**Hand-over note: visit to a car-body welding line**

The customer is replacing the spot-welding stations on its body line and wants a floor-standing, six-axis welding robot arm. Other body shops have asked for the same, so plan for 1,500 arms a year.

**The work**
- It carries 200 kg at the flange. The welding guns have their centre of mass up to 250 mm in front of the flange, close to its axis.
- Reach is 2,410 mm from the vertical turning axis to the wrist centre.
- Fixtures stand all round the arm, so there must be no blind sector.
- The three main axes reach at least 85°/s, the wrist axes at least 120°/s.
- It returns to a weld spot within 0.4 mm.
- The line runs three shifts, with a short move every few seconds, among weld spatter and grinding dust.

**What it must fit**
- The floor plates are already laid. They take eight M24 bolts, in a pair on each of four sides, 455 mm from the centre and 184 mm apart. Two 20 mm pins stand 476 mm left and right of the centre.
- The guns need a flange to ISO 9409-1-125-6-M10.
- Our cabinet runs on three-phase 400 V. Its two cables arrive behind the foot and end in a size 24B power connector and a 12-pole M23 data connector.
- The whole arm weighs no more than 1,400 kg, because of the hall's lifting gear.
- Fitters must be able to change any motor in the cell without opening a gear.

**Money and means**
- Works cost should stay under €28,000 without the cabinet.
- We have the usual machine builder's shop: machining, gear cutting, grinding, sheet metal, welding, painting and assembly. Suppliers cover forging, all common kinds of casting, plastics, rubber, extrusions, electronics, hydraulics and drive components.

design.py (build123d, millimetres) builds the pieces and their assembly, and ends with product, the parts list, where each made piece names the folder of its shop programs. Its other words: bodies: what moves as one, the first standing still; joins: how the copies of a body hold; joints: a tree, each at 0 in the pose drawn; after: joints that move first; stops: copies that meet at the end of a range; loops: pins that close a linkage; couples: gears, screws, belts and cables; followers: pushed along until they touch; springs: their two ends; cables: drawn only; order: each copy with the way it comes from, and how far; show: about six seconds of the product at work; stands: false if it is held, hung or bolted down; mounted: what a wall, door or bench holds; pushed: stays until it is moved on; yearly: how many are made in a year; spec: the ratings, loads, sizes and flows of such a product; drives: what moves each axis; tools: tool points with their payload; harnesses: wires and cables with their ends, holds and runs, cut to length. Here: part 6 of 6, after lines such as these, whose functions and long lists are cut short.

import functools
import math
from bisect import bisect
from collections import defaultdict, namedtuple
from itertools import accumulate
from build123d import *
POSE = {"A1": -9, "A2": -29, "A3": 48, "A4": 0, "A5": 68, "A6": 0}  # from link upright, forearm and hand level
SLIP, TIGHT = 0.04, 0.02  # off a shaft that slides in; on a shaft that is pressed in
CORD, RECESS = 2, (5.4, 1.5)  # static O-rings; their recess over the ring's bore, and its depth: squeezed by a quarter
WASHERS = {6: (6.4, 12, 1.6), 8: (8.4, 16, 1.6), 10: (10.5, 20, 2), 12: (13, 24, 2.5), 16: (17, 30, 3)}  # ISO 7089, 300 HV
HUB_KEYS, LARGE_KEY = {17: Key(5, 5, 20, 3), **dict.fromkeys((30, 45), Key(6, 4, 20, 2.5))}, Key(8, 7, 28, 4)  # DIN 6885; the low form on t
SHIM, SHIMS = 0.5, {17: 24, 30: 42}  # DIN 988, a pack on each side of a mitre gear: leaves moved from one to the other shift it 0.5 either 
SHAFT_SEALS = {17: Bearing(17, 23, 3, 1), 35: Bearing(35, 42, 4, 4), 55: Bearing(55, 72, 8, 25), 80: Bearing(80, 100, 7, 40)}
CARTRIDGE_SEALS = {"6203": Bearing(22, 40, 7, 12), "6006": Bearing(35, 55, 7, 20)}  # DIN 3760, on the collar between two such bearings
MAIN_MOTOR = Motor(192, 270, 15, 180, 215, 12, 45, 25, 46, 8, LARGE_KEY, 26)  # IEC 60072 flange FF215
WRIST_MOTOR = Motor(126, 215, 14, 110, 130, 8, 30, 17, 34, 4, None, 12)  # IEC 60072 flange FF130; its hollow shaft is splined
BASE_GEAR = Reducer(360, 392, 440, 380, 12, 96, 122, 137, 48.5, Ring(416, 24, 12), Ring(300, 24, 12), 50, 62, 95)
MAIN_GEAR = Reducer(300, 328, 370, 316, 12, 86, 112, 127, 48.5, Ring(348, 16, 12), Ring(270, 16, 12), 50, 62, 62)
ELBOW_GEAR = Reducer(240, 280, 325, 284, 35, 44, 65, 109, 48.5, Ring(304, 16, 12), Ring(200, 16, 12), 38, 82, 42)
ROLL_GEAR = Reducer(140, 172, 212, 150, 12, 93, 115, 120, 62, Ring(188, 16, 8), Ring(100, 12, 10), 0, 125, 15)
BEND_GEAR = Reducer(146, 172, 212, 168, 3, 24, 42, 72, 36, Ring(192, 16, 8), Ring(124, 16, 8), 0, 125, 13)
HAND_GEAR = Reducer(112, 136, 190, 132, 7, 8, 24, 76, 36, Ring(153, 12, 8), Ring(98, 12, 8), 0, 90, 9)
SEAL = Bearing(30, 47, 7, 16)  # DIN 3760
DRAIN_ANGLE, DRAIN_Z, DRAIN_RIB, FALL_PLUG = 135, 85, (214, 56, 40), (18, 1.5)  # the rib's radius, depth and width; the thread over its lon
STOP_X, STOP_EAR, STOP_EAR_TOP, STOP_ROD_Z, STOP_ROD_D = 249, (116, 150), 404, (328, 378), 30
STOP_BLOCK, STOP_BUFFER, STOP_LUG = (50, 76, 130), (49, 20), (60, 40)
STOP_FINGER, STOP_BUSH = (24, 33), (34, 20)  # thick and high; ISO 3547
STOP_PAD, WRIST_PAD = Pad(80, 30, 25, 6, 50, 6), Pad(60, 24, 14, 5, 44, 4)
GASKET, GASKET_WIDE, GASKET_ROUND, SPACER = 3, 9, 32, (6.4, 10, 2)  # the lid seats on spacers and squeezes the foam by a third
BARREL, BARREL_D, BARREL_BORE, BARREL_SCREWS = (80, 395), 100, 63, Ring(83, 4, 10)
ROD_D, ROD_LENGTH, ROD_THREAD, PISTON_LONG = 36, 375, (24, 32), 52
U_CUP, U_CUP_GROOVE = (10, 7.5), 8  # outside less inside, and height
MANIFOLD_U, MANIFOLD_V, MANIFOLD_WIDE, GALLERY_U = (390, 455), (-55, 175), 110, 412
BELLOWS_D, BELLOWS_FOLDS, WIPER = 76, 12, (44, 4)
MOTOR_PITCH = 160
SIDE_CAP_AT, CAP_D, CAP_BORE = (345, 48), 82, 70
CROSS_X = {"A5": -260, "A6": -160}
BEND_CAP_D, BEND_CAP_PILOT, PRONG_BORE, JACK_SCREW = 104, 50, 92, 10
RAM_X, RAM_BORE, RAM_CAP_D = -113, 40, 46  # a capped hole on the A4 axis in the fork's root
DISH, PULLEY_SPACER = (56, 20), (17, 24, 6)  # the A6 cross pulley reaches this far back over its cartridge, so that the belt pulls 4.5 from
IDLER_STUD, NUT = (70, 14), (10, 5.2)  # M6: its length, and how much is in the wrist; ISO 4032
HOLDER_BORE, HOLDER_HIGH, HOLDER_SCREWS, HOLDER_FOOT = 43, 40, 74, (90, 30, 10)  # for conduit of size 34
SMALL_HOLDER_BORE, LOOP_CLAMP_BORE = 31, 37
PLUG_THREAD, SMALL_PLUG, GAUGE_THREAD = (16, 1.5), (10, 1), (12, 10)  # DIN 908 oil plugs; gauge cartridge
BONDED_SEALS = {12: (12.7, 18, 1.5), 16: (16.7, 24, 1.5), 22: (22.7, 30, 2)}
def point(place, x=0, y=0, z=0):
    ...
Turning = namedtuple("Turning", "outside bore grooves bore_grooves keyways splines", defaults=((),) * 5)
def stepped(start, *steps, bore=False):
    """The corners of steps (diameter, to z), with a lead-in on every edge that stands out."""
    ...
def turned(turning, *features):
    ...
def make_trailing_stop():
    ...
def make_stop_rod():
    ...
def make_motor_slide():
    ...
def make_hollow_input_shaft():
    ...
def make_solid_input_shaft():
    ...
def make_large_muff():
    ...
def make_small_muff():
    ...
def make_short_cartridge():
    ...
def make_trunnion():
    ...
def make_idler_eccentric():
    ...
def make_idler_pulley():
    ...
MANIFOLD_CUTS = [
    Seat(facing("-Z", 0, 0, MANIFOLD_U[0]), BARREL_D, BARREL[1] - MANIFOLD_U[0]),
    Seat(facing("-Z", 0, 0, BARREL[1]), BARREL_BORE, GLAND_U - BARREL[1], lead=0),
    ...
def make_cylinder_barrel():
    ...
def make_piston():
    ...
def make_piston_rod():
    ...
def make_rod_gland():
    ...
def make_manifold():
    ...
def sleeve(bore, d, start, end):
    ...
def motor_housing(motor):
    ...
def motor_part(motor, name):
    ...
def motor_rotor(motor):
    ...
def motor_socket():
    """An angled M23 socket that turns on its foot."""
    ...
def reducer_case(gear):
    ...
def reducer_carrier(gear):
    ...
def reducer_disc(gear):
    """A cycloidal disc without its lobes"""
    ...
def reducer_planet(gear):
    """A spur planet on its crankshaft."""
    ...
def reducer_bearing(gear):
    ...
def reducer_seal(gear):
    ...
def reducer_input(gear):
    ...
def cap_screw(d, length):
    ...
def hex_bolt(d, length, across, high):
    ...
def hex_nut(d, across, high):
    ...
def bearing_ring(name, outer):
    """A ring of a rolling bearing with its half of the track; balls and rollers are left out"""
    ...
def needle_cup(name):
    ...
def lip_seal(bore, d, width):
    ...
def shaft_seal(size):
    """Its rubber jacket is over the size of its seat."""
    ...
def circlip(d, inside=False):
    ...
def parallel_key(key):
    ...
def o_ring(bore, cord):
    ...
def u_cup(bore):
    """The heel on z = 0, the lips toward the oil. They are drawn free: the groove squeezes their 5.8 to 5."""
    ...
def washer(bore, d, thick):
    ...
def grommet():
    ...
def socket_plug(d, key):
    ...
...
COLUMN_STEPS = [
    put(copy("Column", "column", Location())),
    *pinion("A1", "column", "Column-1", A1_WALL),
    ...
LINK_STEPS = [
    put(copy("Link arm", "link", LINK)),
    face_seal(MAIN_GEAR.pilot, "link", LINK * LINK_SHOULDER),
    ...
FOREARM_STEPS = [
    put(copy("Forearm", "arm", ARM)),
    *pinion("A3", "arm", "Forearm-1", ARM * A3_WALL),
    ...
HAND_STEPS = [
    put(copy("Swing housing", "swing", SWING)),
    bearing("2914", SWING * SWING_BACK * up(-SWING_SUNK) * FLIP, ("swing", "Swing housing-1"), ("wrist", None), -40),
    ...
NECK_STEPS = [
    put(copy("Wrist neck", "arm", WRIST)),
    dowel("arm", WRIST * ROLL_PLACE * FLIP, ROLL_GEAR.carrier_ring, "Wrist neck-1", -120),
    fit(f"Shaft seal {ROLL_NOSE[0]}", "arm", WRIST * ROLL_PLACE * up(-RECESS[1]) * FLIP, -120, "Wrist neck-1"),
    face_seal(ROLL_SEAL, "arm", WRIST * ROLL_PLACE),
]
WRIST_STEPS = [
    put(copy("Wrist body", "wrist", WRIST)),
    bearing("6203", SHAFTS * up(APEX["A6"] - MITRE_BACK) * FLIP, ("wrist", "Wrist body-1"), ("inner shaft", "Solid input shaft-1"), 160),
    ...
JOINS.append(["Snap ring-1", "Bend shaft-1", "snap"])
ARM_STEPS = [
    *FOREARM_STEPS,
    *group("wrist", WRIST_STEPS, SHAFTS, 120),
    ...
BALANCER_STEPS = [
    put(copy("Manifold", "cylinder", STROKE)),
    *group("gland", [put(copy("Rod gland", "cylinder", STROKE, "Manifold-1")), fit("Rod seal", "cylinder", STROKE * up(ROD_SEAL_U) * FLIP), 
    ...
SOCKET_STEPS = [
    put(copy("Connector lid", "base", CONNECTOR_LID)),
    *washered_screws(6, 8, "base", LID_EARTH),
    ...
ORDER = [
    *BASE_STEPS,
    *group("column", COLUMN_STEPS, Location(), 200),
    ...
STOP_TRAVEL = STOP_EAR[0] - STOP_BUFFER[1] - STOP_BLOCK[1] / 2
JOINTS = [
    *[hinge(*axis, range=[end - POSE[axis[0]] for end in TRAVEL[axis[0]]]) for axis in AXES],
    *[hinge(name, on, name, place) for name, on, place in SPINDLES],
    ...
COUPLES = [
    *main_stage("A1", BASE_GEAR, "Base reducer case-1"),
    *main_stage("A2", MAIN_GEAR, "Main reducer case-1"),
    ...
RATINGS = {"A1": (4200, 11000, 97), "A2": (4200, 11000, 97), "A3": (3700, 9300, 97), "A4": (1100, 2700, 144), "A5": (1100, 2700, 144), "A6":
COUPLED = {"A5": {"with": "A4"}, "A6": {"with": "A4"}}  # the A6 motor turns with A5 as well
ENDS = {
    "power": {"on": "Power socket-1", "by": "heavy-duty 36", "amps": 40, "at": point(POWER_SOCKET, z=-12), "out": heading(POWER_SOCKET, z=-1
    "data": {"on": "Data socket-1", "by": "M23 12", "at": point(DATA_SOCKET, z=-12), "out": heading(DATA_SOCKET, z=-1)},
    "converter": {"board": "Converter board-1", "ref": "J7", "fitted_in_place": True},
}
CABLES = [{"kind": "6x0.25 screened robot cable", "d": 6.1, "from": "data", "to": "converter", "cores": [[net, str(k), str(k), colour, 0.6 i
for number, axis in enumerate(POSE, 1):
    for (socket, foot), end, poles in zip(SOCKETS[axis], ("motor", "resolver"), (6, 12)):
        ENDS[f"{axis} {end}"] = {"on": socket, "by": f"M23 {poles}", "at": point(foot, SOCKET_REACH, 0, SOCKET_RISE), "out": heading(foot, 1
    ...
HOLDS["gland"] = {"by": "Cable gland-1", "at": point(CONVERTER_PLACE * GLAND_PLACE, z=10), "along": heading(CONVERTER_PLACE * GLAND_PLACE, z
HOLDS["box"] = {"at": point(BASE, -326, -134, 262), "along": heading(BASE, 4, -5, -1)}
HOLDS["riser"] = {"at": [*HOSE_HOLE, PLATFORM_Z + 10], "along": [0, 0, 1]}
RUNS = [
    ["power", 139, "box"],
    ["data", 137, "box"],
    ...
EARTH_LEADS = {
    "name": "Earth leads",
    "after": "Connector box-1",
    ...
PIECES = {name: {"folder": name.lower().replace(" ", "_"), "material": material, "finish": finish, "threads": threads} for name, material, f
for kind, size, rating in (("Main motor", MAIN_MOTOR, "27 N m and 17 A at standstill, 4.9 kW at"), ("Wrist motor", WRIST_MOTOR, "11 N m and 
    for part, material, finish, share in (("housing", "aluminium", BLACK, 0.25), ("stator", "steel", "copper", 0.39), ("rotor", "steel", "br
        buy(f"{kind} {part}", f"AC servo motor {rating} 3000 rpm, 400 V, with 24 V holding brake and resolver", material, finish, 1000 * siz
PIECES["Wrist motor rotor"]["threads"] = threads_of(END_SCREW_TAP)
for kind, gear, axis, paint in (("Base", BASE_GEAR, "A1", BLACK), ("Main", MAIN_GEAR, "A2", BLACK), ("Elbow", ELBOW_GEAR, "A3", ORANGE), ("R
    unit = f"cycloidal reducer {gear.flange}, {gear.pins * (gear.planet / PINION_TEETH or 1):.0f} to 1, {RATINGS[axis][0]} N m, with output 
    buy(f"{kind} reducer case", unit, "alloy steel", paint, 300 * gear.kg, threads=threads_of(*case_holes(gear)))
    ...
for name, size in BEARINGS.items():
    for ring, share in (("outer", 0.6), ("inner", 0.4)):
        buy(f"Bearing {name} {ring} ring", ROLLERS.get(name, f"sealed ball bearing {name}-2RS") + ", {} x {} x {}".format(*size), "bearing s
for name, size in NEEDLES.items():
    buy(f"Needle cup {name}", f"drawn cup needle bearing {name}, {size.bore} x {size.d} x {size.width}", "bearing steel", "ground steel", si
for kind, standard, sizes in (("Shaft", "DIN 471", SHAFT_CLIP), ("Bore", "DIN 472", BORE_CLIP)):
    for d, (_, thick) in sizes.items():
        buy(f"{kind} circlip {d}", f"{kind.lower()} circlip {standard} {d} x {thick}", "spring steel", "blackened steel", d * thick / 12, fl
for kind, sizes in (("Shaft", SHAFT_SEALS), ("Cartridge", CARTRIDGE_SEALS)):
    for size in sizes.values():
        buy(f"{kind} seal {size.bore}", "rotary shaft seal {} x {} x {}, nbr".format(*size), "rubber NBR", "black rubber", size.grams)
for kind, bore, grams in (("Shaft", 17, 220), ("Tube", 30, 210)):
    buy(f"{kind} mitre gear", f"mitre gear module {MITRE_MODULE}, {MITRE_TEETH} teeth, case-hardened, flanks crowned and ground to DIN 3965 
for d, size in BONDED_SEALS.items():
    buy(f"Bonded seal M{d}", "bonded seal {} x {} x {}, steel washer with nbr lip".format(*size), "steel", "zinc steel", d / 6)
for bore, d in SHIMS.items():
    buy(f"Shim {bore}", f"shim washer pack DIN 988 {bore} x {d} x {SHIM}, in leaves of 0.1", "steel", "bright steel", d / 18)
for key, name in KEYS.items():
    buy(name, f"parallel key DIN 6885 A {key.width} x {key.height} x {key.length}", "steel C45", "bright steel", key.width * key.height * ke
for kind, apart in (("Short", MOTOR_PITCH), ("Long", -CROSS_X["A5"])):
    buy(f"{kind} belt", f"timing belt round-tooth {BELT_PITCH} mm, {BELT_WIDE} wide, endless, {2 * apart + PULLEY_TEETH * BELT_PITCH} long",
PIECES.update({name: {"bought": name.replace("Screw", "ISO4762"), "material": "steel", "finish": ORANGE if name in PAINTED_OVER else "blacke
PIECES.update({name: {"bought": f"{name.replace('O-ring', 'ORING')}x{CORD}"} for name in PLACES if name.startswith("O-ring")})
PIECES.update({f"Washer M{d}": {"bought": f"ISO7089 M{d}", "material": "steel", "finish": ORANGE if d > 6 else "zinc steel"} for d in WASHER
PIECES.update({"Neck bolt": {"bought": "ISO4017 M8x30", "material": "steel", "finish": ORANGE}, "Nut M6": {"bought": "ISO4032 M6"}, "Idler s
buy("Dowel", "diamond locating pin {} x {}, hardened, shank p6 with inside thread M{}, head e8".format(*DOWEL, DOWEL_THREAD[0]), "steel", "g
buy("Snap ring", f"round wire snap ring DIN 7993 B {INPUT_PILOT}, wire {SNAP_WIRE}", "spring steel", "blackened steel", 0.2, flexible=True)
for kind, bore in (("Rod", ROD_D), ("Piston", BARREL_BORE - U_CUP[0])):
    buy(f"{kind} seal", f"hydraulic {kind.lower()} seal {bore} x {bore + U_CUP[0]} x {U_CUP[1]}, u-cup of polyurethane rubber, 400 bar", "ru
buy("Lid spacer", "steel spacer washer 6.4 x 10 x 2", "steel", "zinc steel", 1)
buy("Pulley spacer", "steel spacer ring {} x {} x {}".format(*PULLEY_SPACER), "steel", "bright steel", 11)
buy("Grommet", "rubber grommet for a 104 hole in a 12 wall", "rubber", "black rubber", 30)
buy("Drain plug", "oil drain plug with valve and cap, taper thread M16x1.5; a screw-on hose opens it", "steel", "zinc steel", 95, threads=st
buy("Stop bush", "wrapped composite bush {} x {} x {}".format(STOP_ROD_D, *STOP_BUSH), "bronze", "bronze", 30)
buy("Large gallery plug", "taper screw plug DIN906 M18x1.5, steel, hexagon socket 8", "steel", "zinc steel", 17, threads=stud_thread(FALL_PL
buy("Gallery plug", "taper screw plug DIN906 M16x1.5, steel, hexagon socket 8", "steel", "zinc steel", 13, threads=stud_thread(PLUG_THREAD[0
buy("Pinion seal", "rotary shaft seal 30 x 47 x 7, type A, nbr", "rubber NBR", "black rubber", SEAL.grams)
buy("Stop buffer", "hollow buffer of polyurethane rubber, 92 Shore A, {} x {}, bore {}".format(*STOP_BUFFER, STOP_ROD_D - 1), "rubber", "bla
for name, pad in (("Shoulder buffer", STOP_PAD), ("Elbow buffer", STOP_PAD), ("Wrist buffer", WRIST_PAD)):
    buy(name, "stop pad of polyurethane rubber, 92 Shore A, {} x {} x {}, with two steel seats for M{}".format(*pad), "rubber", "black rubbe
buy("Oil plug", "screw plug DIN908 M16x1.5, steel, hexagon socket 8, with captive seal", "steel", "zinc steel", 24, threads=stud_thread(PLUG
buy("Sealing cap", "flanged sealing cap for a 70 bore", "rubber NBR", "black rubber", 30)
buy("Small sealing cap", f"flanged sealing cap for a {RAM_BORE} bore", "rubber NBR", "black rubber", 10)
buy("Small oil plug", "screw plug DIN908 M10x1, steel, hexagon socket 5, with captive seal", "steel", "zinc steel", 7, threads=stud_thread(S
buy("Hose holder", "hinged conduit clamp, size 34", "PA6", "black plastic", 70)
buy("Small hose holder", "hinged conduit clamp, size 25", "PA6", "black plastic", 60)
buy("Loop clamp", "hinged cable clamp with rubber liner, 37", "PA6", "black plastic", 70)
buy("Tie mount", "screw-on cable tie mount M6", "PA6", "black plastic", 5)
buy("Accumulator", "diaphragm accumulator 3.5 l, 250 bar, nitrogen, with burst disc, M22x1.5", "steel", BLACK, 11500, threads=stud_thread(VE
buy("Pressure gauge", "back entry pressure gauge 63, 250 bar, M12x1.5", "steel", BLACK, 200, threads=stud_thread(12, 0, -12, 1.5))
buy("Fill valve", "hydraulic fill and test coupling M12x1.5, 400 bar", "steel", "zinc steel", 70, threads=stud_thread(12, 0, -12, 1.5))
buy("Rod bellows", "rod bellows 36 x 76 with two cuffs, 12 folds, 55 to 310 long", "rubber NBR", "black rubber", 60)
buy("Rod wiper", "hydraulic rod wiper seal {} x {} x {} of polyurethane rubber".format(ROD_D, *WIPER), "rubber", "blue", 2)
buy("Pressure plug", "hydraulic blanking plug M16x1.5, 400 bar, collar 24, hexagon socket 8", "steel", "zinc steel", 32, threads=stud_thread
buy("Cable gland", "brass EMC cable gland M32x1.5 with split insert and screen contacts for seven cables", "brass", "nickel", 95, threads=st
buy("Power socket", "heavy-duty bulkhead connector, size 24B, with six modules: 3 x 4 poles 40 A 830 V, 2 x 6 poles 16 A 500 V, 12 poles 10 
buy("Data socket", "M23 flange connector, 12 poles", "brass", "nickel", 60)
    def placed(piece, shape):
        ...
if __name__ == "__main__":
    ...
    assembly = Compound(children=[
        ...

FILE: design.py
        *placed("Short cartridge", make_short_cartridge()),  # Short cartridge
        *placed("Trunnion", make_trunnion()),  # Trunnion
        *placed("Idler eccentric", make_idler_eccentric()),  # Idler eccentric
        *placed("Idler pulley", make_idler_pulley()),  # Idler pulley
        *placed("Hollow input shaft", make_hollow_input_shaft()),  # Hollow input shaft
        *placed("Solid input shaft", make_solid_input_shaft()),  # Solid input shaft
        *placed("Large muff", make_large_muff()),  # Large muff
        *placed("Small muff", make_small_muff()),  # Small muff
        *placed("Motor slide", make_motor_slide()),  # Motor slide
        *placed("Trailing stop", make_trailing_stop()),  # Trailing stop
        *placed("Stop rod", make_stop_rod()),  # Stop rod
        *placed("Manifold", make_manifold()),  # Manifold
        *placed("Cylinder barrel", make_cylinder_barrel()),  # Cylinder barrel
        *placed("Piston", make_piston()),  # Piston
        *placed("Piston rod", make_piston_rod()),  # Piston rod
        *placed("Rod gland", make_rod_gland()),  # Rod gland
        *placed("Main motor housing", motor_housing(MAIN_MOTOR)),  # Main motor housing
        *placed("Main motor rotor", motor_rotor(MAIN_MOTOR)),  # Main motor rotor
        *placed("Main motor stator", motor_part(MAIN_MOTOR, "stator")),  # Main motor stator
        *placed("Main motor brake", motor_part(MAIN_MOTOR, "brake")),  # Main motor brake
        *placed("Main motor resolver", motor_part(MAIN_MOTOR, "resolver")),  # Main motor resolver
        *placed("Main motor bearing", motor_part(MAIN_MOTOR, "bearing")),  # Main motor bearing
        *placed("Main motor socket", motor_socket()),  # Main motor socket
        *placed("Wrist motor housing", motor_housing(WRIST_MOTOR)),  # Wrist motor housing
        *placed("Wrist motor rotor", motor_rotor(WRIST_MOTOR)),  # Wrist motor rotor
        *placed("Wrist motor stator", motor_part(WRIST_MOTOR, "stator")),  # Wrist motor stator
        *placed("Wrist motor brake", motor_part(WRIST_MOTOR, "brake")),  # Wrist motor brake
        *placed("Wrist motor resolver", motor_part(WRIST_MOTOR, "resolver")),  # Wrist motor resolver
        *placed("Wrist motor bearing", motor_part(WRIST_MOTOR, "bearing")),  # Wrist motor bearing
        *placed("Wrist motor socket", motor_socket()),  # Wrist motor socket
        *placed("Base reducer case", reducer_case(BASE_GEAR)),  # Base reducer case
        *placed("Base reducer carrier", reducer_carrier(BASE_GEAR)),  # Base reducer carrier
        *placed("Base reducer disc", reducer_disc(BASE_GEAR)),  # Base reducer disc
        *placed("Base reducer planet", reducer_planet(BASE_GEAR)),  # Base reducer planet
        *placed("Base reducer bearing", reducer_bearing(BASE_GEAR)),  # Base reducer bearing
        *placed("Base reducer seal", reducer_seal(BASE_GEAR)),  # Base reducer seal
        *placed("Main reducer case", reducer_case(MAIN_GEAR)),  # Main reducer case
        *placed("Main reducer carrier", reducer_carrier(MAIN_GEAR)),  # Main reducer carrier
        *placed("Main reducer disc", reducer_disc(MAIN_GEAR)),  # Main reducer disc
        *placed("Main reducer planet", reducer_planet(MAIN_GEAR)),  # Main reducer planet
        *placed("Main reducer bearing", reducer_bearing(MAIN_GEAR)),  # Main reducer bearing
        *placed("Main reducer seal", reducer_seal(MAIN_GEAR)),  # Main reducer seal
        *placed("Elbow reducer case", reducer_case(ELBOW_GEAR)),  # Elbow reducer case
        *placed("Elbow reducer carrier", reducer_carrier(ELBOW_GEAR)),  # Elbow reducer carrier
        *placed("Elbow reducer disc", reducer_disc(ELBOW_GEAR)),  # Elbow reducer disc
        *placed("Elbow reducer planet", reducer_planet(ELBOW_GEAR)),  # Elbow reducer planet
        *placed("Elbow reducer bearing", reducer_bearing(ELBOW_GEAR)),  # Elbow reducer bearing
        *placed("Elbow reducer seal", reducer_seal(ELBOW_GEAR)),  # Elbow reducer seal
        *placed("Roll reducer case", reducer_case(ROLL_GEAR)),  # Roll reducer case
        *placed("Roll reducer carrier", reducer_carrier(ROLL_GEAR)),  # Roll reducer carrier
        *placed("Roll reducer disc", reducer_disc(ROLL_GEAR)),  # Roll reducer disc
        *placed("Roll reducer bearing", reducer_bearing(ROLL_GEAR)),  # Roll reducer bearing
        *placed("Roll reducer seal", reducer_seal(ROLL_GEAR)),  # Roll reducer seal
        *placed("Roll reducer input", reducer_input(ROLL_GEAR)),  # Roll reducer input
        *placed("Bend reducer case", reducer_case(BEND_GEAR)),  # Bend reducer case
        *placed("Bend reducer carrier", reducer_carrier(BEND_GEAR)),  # Bend reducer carrier
        *placed("Bend reducer disc", reducer_disc(BEND_GEAR)),  # Bend reducer disc
        *placed("Bend reducer bearing", reducer_bearing(BEND_GEAR)),  # Bend reducer bearing
        *placed("Bend reducer seal", reducer_seal(BEND_GEAR)),  # Bend reducer seal
        *placed("Bend reducer input", reducer_input(BEND_GEAR)),  # Bend reducer input
        *placed("Hand reducer case", reducer_case(HAND_GEAR)),  # Hand reducer case
        *placed("Hand reducer carrier", reducer_carrier(HAND_GEAR)),  # Hand reducer carrier
        *placed("Hand reducer disc", reducer_disc(HAND_GEAR)),  # Hand reducer disc
        *placed("Hand reducer bearing", reducer_bearing(HAND_GEAR)),  # Hand reducer bearing
        *placed("Hand reducer seal", reducer_seal(HAND_GEAR)),  # Hand reducer seal
        *placed("Hand reducer input", reducer_input(HAND_GEAR)),  # Hand reducer input
        *placed("Bearing 3905 outer ring", bearing_ring("3905", outer=True)),  # Bearing 3905 outer ring
        *placed("Bearing 3905 inner ring", bearing_ring("3905", outer=False)),  # Bearing 3905 inner ring
        *placed("Bearing 6203 outer ring", bearing_ring("6203", outer=True)),  # Bearing 6203 outer ring
        *placed("Bearing 6203 inner ring", bearing_ring("6203", outer=False)),  # Bearing 6203 inner ring
        *placed("Bearing 6006 outer ring", bearing_ring("6006", outer=True)),  # Bearing 6006 outer ring
        *placed("Bearing 6006 inner ring", bearing_ring("6006", outer=False)),  # Bearing 6006 inner ring
        *placed("Bearing 6009 outer ring", bearing_ring("6009", outer=True)),  # Bearing 6009 outer ring
        *placed("Bearing 6009 inner ring", bearing_ring("6009", outer=False)),  # Bearing 6009 inner ring
        *placed("Bearing 2914 outer ring", bearing_ring("2914", outer=True)),  # Bearing 2914 outer ring
        *placed("Bearing 2914 inner ring", bearing_ring("2914", outer=False)),  # Bearing 2914 inner ring
        *placed("Bearing 2208 outer ring", bearing_ring("2208", outer=True)),  # Bearing 2208 outer ring
        *placed("Bearing 2208 inner ring", bearing_ring("2208", outer=False)),  # Bearing 2208 inner ring
        *placed("Needle cup HK1712", needle_cup("HK1712")),  # Needle cup HK1712
        *placed("Needle cup HK3512", needle_cup("HK3512")),  # Needle cup HK3512
        *placed("Shaft circlip 17", circlip(17)),  # Shaft circlip 17
        *placed("Shaft circlip 30", circlip(30)),  # Shaft circlip 30
        *placed("Shaft circlip 40", circlip(40)),  # Shaft circlip 40
        *placed("Bore circlip 40", circlip(40, inside=True)),  # Bore circlip 40
        *placed("Bore circlip 55", circlip(55, inside=True)),  # Bore circlip 55
        *placed("Bore circlip 75", circlip(75, inside=True)),  # Bore circlip 75
        *placed("Bore circlip 80", circlip(80, inside=True)),  # Bore circlip 80
        *placed("Small key", parallel_key(HUB_KEYS[17])),  # Small key
        *placed("Tube key", parallel_key(HUB_KEYS[30])),  # Tube key
        *placed("Large key", parallel_key(LARGE_KEY)),  # Large key
        *placed("Short belt", toothed_belt(MOTOR_PITCH)),  # Short belt
        *placed("Long belt", toothed_belt(-CROSS_X["A5"])),  # Long belt
        *placed("Rod seal", u_cup(ROD_D)),  # Rod seal
        *placed("Piston seal", u_cup(BARREL_BORE - U_CUP[0])),  # Piston seal
        *placed("O-ring 13", o_ring(13, CORD)),  # O-ring 13
        *placed("O-ring 35", o_ring(35, CORD)),  # O-ring 35
        *placed("O-ring 50", o_ring(50, CORD)),  # O-ring 50
        *placed("O-ring 64", o_ring(64, CORD)),  # O-ring 64
        *placed("O-ring 66", o_ring(66, CORD)),  # O-ring 66
        *placed("O-ring 76", o_ring(76, CORD)),  # O-ring 76
        *placed("O-ring 84", o_ring(84, CORD)),  # O-ring 84
        *placed("O-ring 132", o_ring(132, CORD)),  # O-ring 132
        *placed("O-ring 150", o_ring(150, CORD)),  # O-ring 150
        *placed("O-ring 168", o_ring(168, CORD)),  # O-ring 168
        *placed("O-ring 248", o_ring(248, CORD)),  # O-ring 248
        *placed("O-ring 284", o_ring(284, CORD)),  # O-ring 284
        *placed("O-ring 316", o_ring(316, CORD)),  # O-ring 316
        *placed("O-ring 380", o_ring(380, CORD)),  # O-ring 380
        *placed("Grommet", grommet()),  # Grommet
        *placed("Drain plug", drain_valve()),  # Drain plug
        *placed("Gallery plug", socket_plug(PLUG_THREAD[0], 8)),  # Gallery plug
        *placed("Large gallery plug", socket_plug(FALL_PLUG[0], 8)),  # Large gallery plug
        *placed("Cap set screw", socket_plug(JACK_SCREW, 5)),  # Cap set screw
        *placed("Pulley spacer", washer(*PULLEY_SPACER)),  # Pulley spacer
        *placed("Lid spacer", washer(*SPACER)),  # Lid spacer
        *placed("Washer M6", washer(*WASHERS[6])),  # Washer M6
        *placed("Washer M8", washer(*WASHERS[8])),  # Washer M8
        *placed("Washer M10", washer(*WASHERS[10])),  # Washer M10
        *placed("Washer M12", washer(*WASHERS[12])),  # Washer M12
        *placed("Washer M16", washer(*WASHERS[16])),  # Washer M16
        *placed("Shim 17", washer(17, SHIMS[17], SHIM)),  # Shim 17
        *placed("Shim 30", washer(30, SHIMS[30], SHIM)),  # Shim 30
        *placed("Bonded seal M12", washer(*BONDED_SEALS[12])),  # Bonded seal M12
        *placed("Bonded seal M16", washer(*BONDED_SEALS[16])),  # Bonded seal M16
        *placed("Bonded seal M22", washer(*BONDED_SEALS[22])),  # Bonded seal M22
        *placed("Shaft seal 17", shaft_seal(SHAFT_SEALS[17])),  # Shaft seal 17
        *placed("Shaft seal 35", shaft_seal(SHAFT_SEALS[35])),  # Shaft seal 35
        *placed("Shaft seal 55", shaft_seal(SHAFT_SEALS[55])),  # Shaft seal 55
        *placed("Shaft seal 80", shaft_seal(SHAFT_SEALS[80])),  # Shaft seal 80
        *placed("Cartridge seal 22", shaft_seal(CARTRIDGE_SEALS["6203"])),  # Cartridge seal 22
        *placed("Cartridge seal 35", shaft_seal(CARTRIDGE_SEALS["6006"])),  # Cartridge seal 35
        *placed("Rod wiper", lip_seal(ROD_D - 1, *WIPER)),  # Rod wiper
        *placed("Dowel", diamond_pin()),  # Dowel
        *placed("Snap ring", snap_ring()),  # Snap ring
        *placed("Idler stud", turned(Turning(stepped(-IDLER_STUD[0], (6, 0))))),  # Idler stud
        *placed("Nut M6", hex_nut(6, *NUT)),  # Nut M6
        *placed("Neck bolt", hex_bolt(8, 30, 13, 5.3)),  # Neck bolt
        *placed("Pinion seal", shaft_seal(SEAL)),  # Pinion seal
        *placed("Stop buffer", sleeve(STOP_ROD_D - 1, STOP_BUFFER[0], 0, STOP_BUFFER[1])),  # Stop buffer
        *placed("Stop bush", sleeve(STOP_ROD_D + SLIP, STOP_BUSH[0] + 3 * TIGHT, 0, STOP_BUSH[1])),  # Stop bush
        *placed("Shoulder buffer", stop_pad(STOP_PAD)),  # Shoulder buffer
        *placed("Elbow buffer", stop_pad(STOP_PAD)),  # Elbow buffer
        *placed("Wrist buffer", stop_pad(WRIST_PAD)),  # Wrist buffer
        *placed("Oil plug", screw_plug(PLUG_THREAD[0], 12, (21, 4), 8)),  # Oil plug
        *placed("Small oil plug", screw_plug(SMALL_PLUG[0], 8, (14, 3), 5)),  # Small oil plug
        *placed("Pressure plug", screw_plug(PLUG_THREAD[0], 14, (24, 5), 8)),  # Pressure plug
        *placed("Sealing cap", sealing_cap(CAP_BORE, CAP_D, 3)),  # Sealing cap
        *placed("Small sealing cap", sealing_cap(RAM_BORE, RAM_CAP_D, 2)),  # Small sealing cap
        *placed("Hose holder", hose_holder(HOLDER_BORE)),  # Hose holder
        *placed("Small hose holder", hose_holder(SMALL_HOLDER_BORE)),  # Small hose holder
        *placed("Loop clamp", hose_holder(LOOP_CLAMP_BORE, 90)),  # Loop clamp
        *placed("Tie mount", tie_mount()),  # Tie mount
        *placed("Accumulator", accumulator()),  # Accumulator
        *placed("Pressure gauge", pressure_gauge()),  # Pressure gauge
        *placed("Fill valve", fill_valve()),  # Fill valve
        *placed("Rod bellows", rod_bellows()),  # Rod bellows
        *placed("Cable gland", cable_gland()),  # Cable gland
        *placed("Power socket", power_socket()),  # Power socket
        *placed("Data socket", data_socket()),  # Data socket
        *placed("Screw M3x8", cap_screw(3, 8)),  # Screw M3x8
        *placed("Screw M4x10", cap_screw(4, 10)),  # Screw M4x10
        *placed("Screw M5x12", cap_screw(5, 12)),  # Screw M5x12
        *placed("Screw M5x16", cap_screw(5, 16)),  # Screw M5x16
        *placed("Screw M6x8", cap_screw(6, 8)),  # Screw M6x8
        *placed("Screw M6x12", cap_screw(6, 12)),  # Screw M6x12
        *placed("Screw M6x16", cap_screw(6, 16)),  # Screw M6x16
        *placed("Screw M6x20", cap_screw(6, 20)),  # Screw M6x20
        *placed("Screw M6x25", cap_screw(6, 25)),  # Screw M6x25
        *placed("Screw M6x80", cap_screw(6, 80)),  # Screw M6x80
        *placed("Screw M8x20", cap_screw(8, 20)),  # Screw M8x20
        *placed("Screw M8x25", cap_screw(8, 25)),  # Screw M8x25
        *placed("Screw M8x30", cap_screw(8, 30)),  # Screw M8x30
        *placed("Screw M8x35", cap_screw(8, 35)),  # Screw M8x35
        *placed("Screw M8x40", cap_screw(8, 40)),  # Screw M8x40
        *placed("Screw M10x35", cap_screw(10, 35)),  # Screw M10x35
        *placed("Screw M10x70", cap_screw(10, 70)),  # Screw M10x70
        *placed("Screw M12x35", cap_screw(12, 35)),  # Screw M12x35
        *placed("Screw M12x45", cap_screw(12, 45)),  # Screw M12x45
        *placed("Screw M12x50", cap_screw(12, 50)),  # Screw M12x50
        *placed("Screw M16x70", cap_screw(16, 70)),  # Screw M16x70
    ])

product = {
    "name": "Six-axis welding robot, 200 kg, 2410 mm",
    "yearly": 1500,
    "pieces": PIECES,
    "bodies": BODIES,
    "joins": JOINS,
    "joints": JOINTS,
    "stops": [{"joint": "trailing stop", "at": side * STOP_TRAVEL, "between": ["Trailing stop-1", f"Stop buffer-{k}"]} for side, k in ((-1, 1), (1, 2))],
    "loops": [{"between": ["rod", "link"], "at": LEVER_PIN, "axis": [0, 1, 0]}],
    "springs": [{"copy": "Rod bellows-1", "from": ["cylinder", point(STROKE, z=MANIFOLD_U[1])], "to": ["rod", point(STROKE, z=MANIFOLD_U[1] + BELLOWS_LONG)]}],  # it stretches with the rod, and carries nothing
    "couples": COUPLES,
    "followers": [{"joint": "trailing stop", "between": ["Trailing stop-1", "Column-1"], "pushed": True}],  # the column's lug pushes it to either buffer, which ends A1 at 185.7
    "drives": [{"joint": axis, "by": DRIVEN_BY[axis], "rated": rated, "peak": peak, "speed": speed, "brake": True, **COUPLED.get(axis, {})} for axis, (rated, peak, speed) in RATINGS.items()],
    "tools": [{"on": "Tool flange-1", "at": point(TOOL), "payload_kg": 200}],
    "harnesses": [{"name": "Cable set", "after": "Screw M3x8-10", "ends": ENDS, "holds": HOLDS, "runs": RUNS, "cables": CABLES}, EARTH_LEADS],
    "order": ORDER,
    "show": [
        {"move": {"A1": -35, "A2": 55, "A3": -50, "A5": -5}, "seconds": 1.3},
        {"move": {"A1": 30, "A2": 70, "A3": -65, "A6": 65}, "seconds": 1.5},
        {"move": {"A1": 55, "A2": 35, "A3": -75, "A4": 90, "A5": -120, "A6": -90}, "seconds": 1.6},
        {"move": {axis: 0 for axis in POSE}, "seconds": 1.6},
    ],
    "stands": False,
    "mounted": ["Base-1"],
    "spec": {"grams": 1203000, "mates": [["Tool flange-1", "PCD 125"]], "loads": [{"in": "Cylinder barrel-1", "bar": 125}]},
}
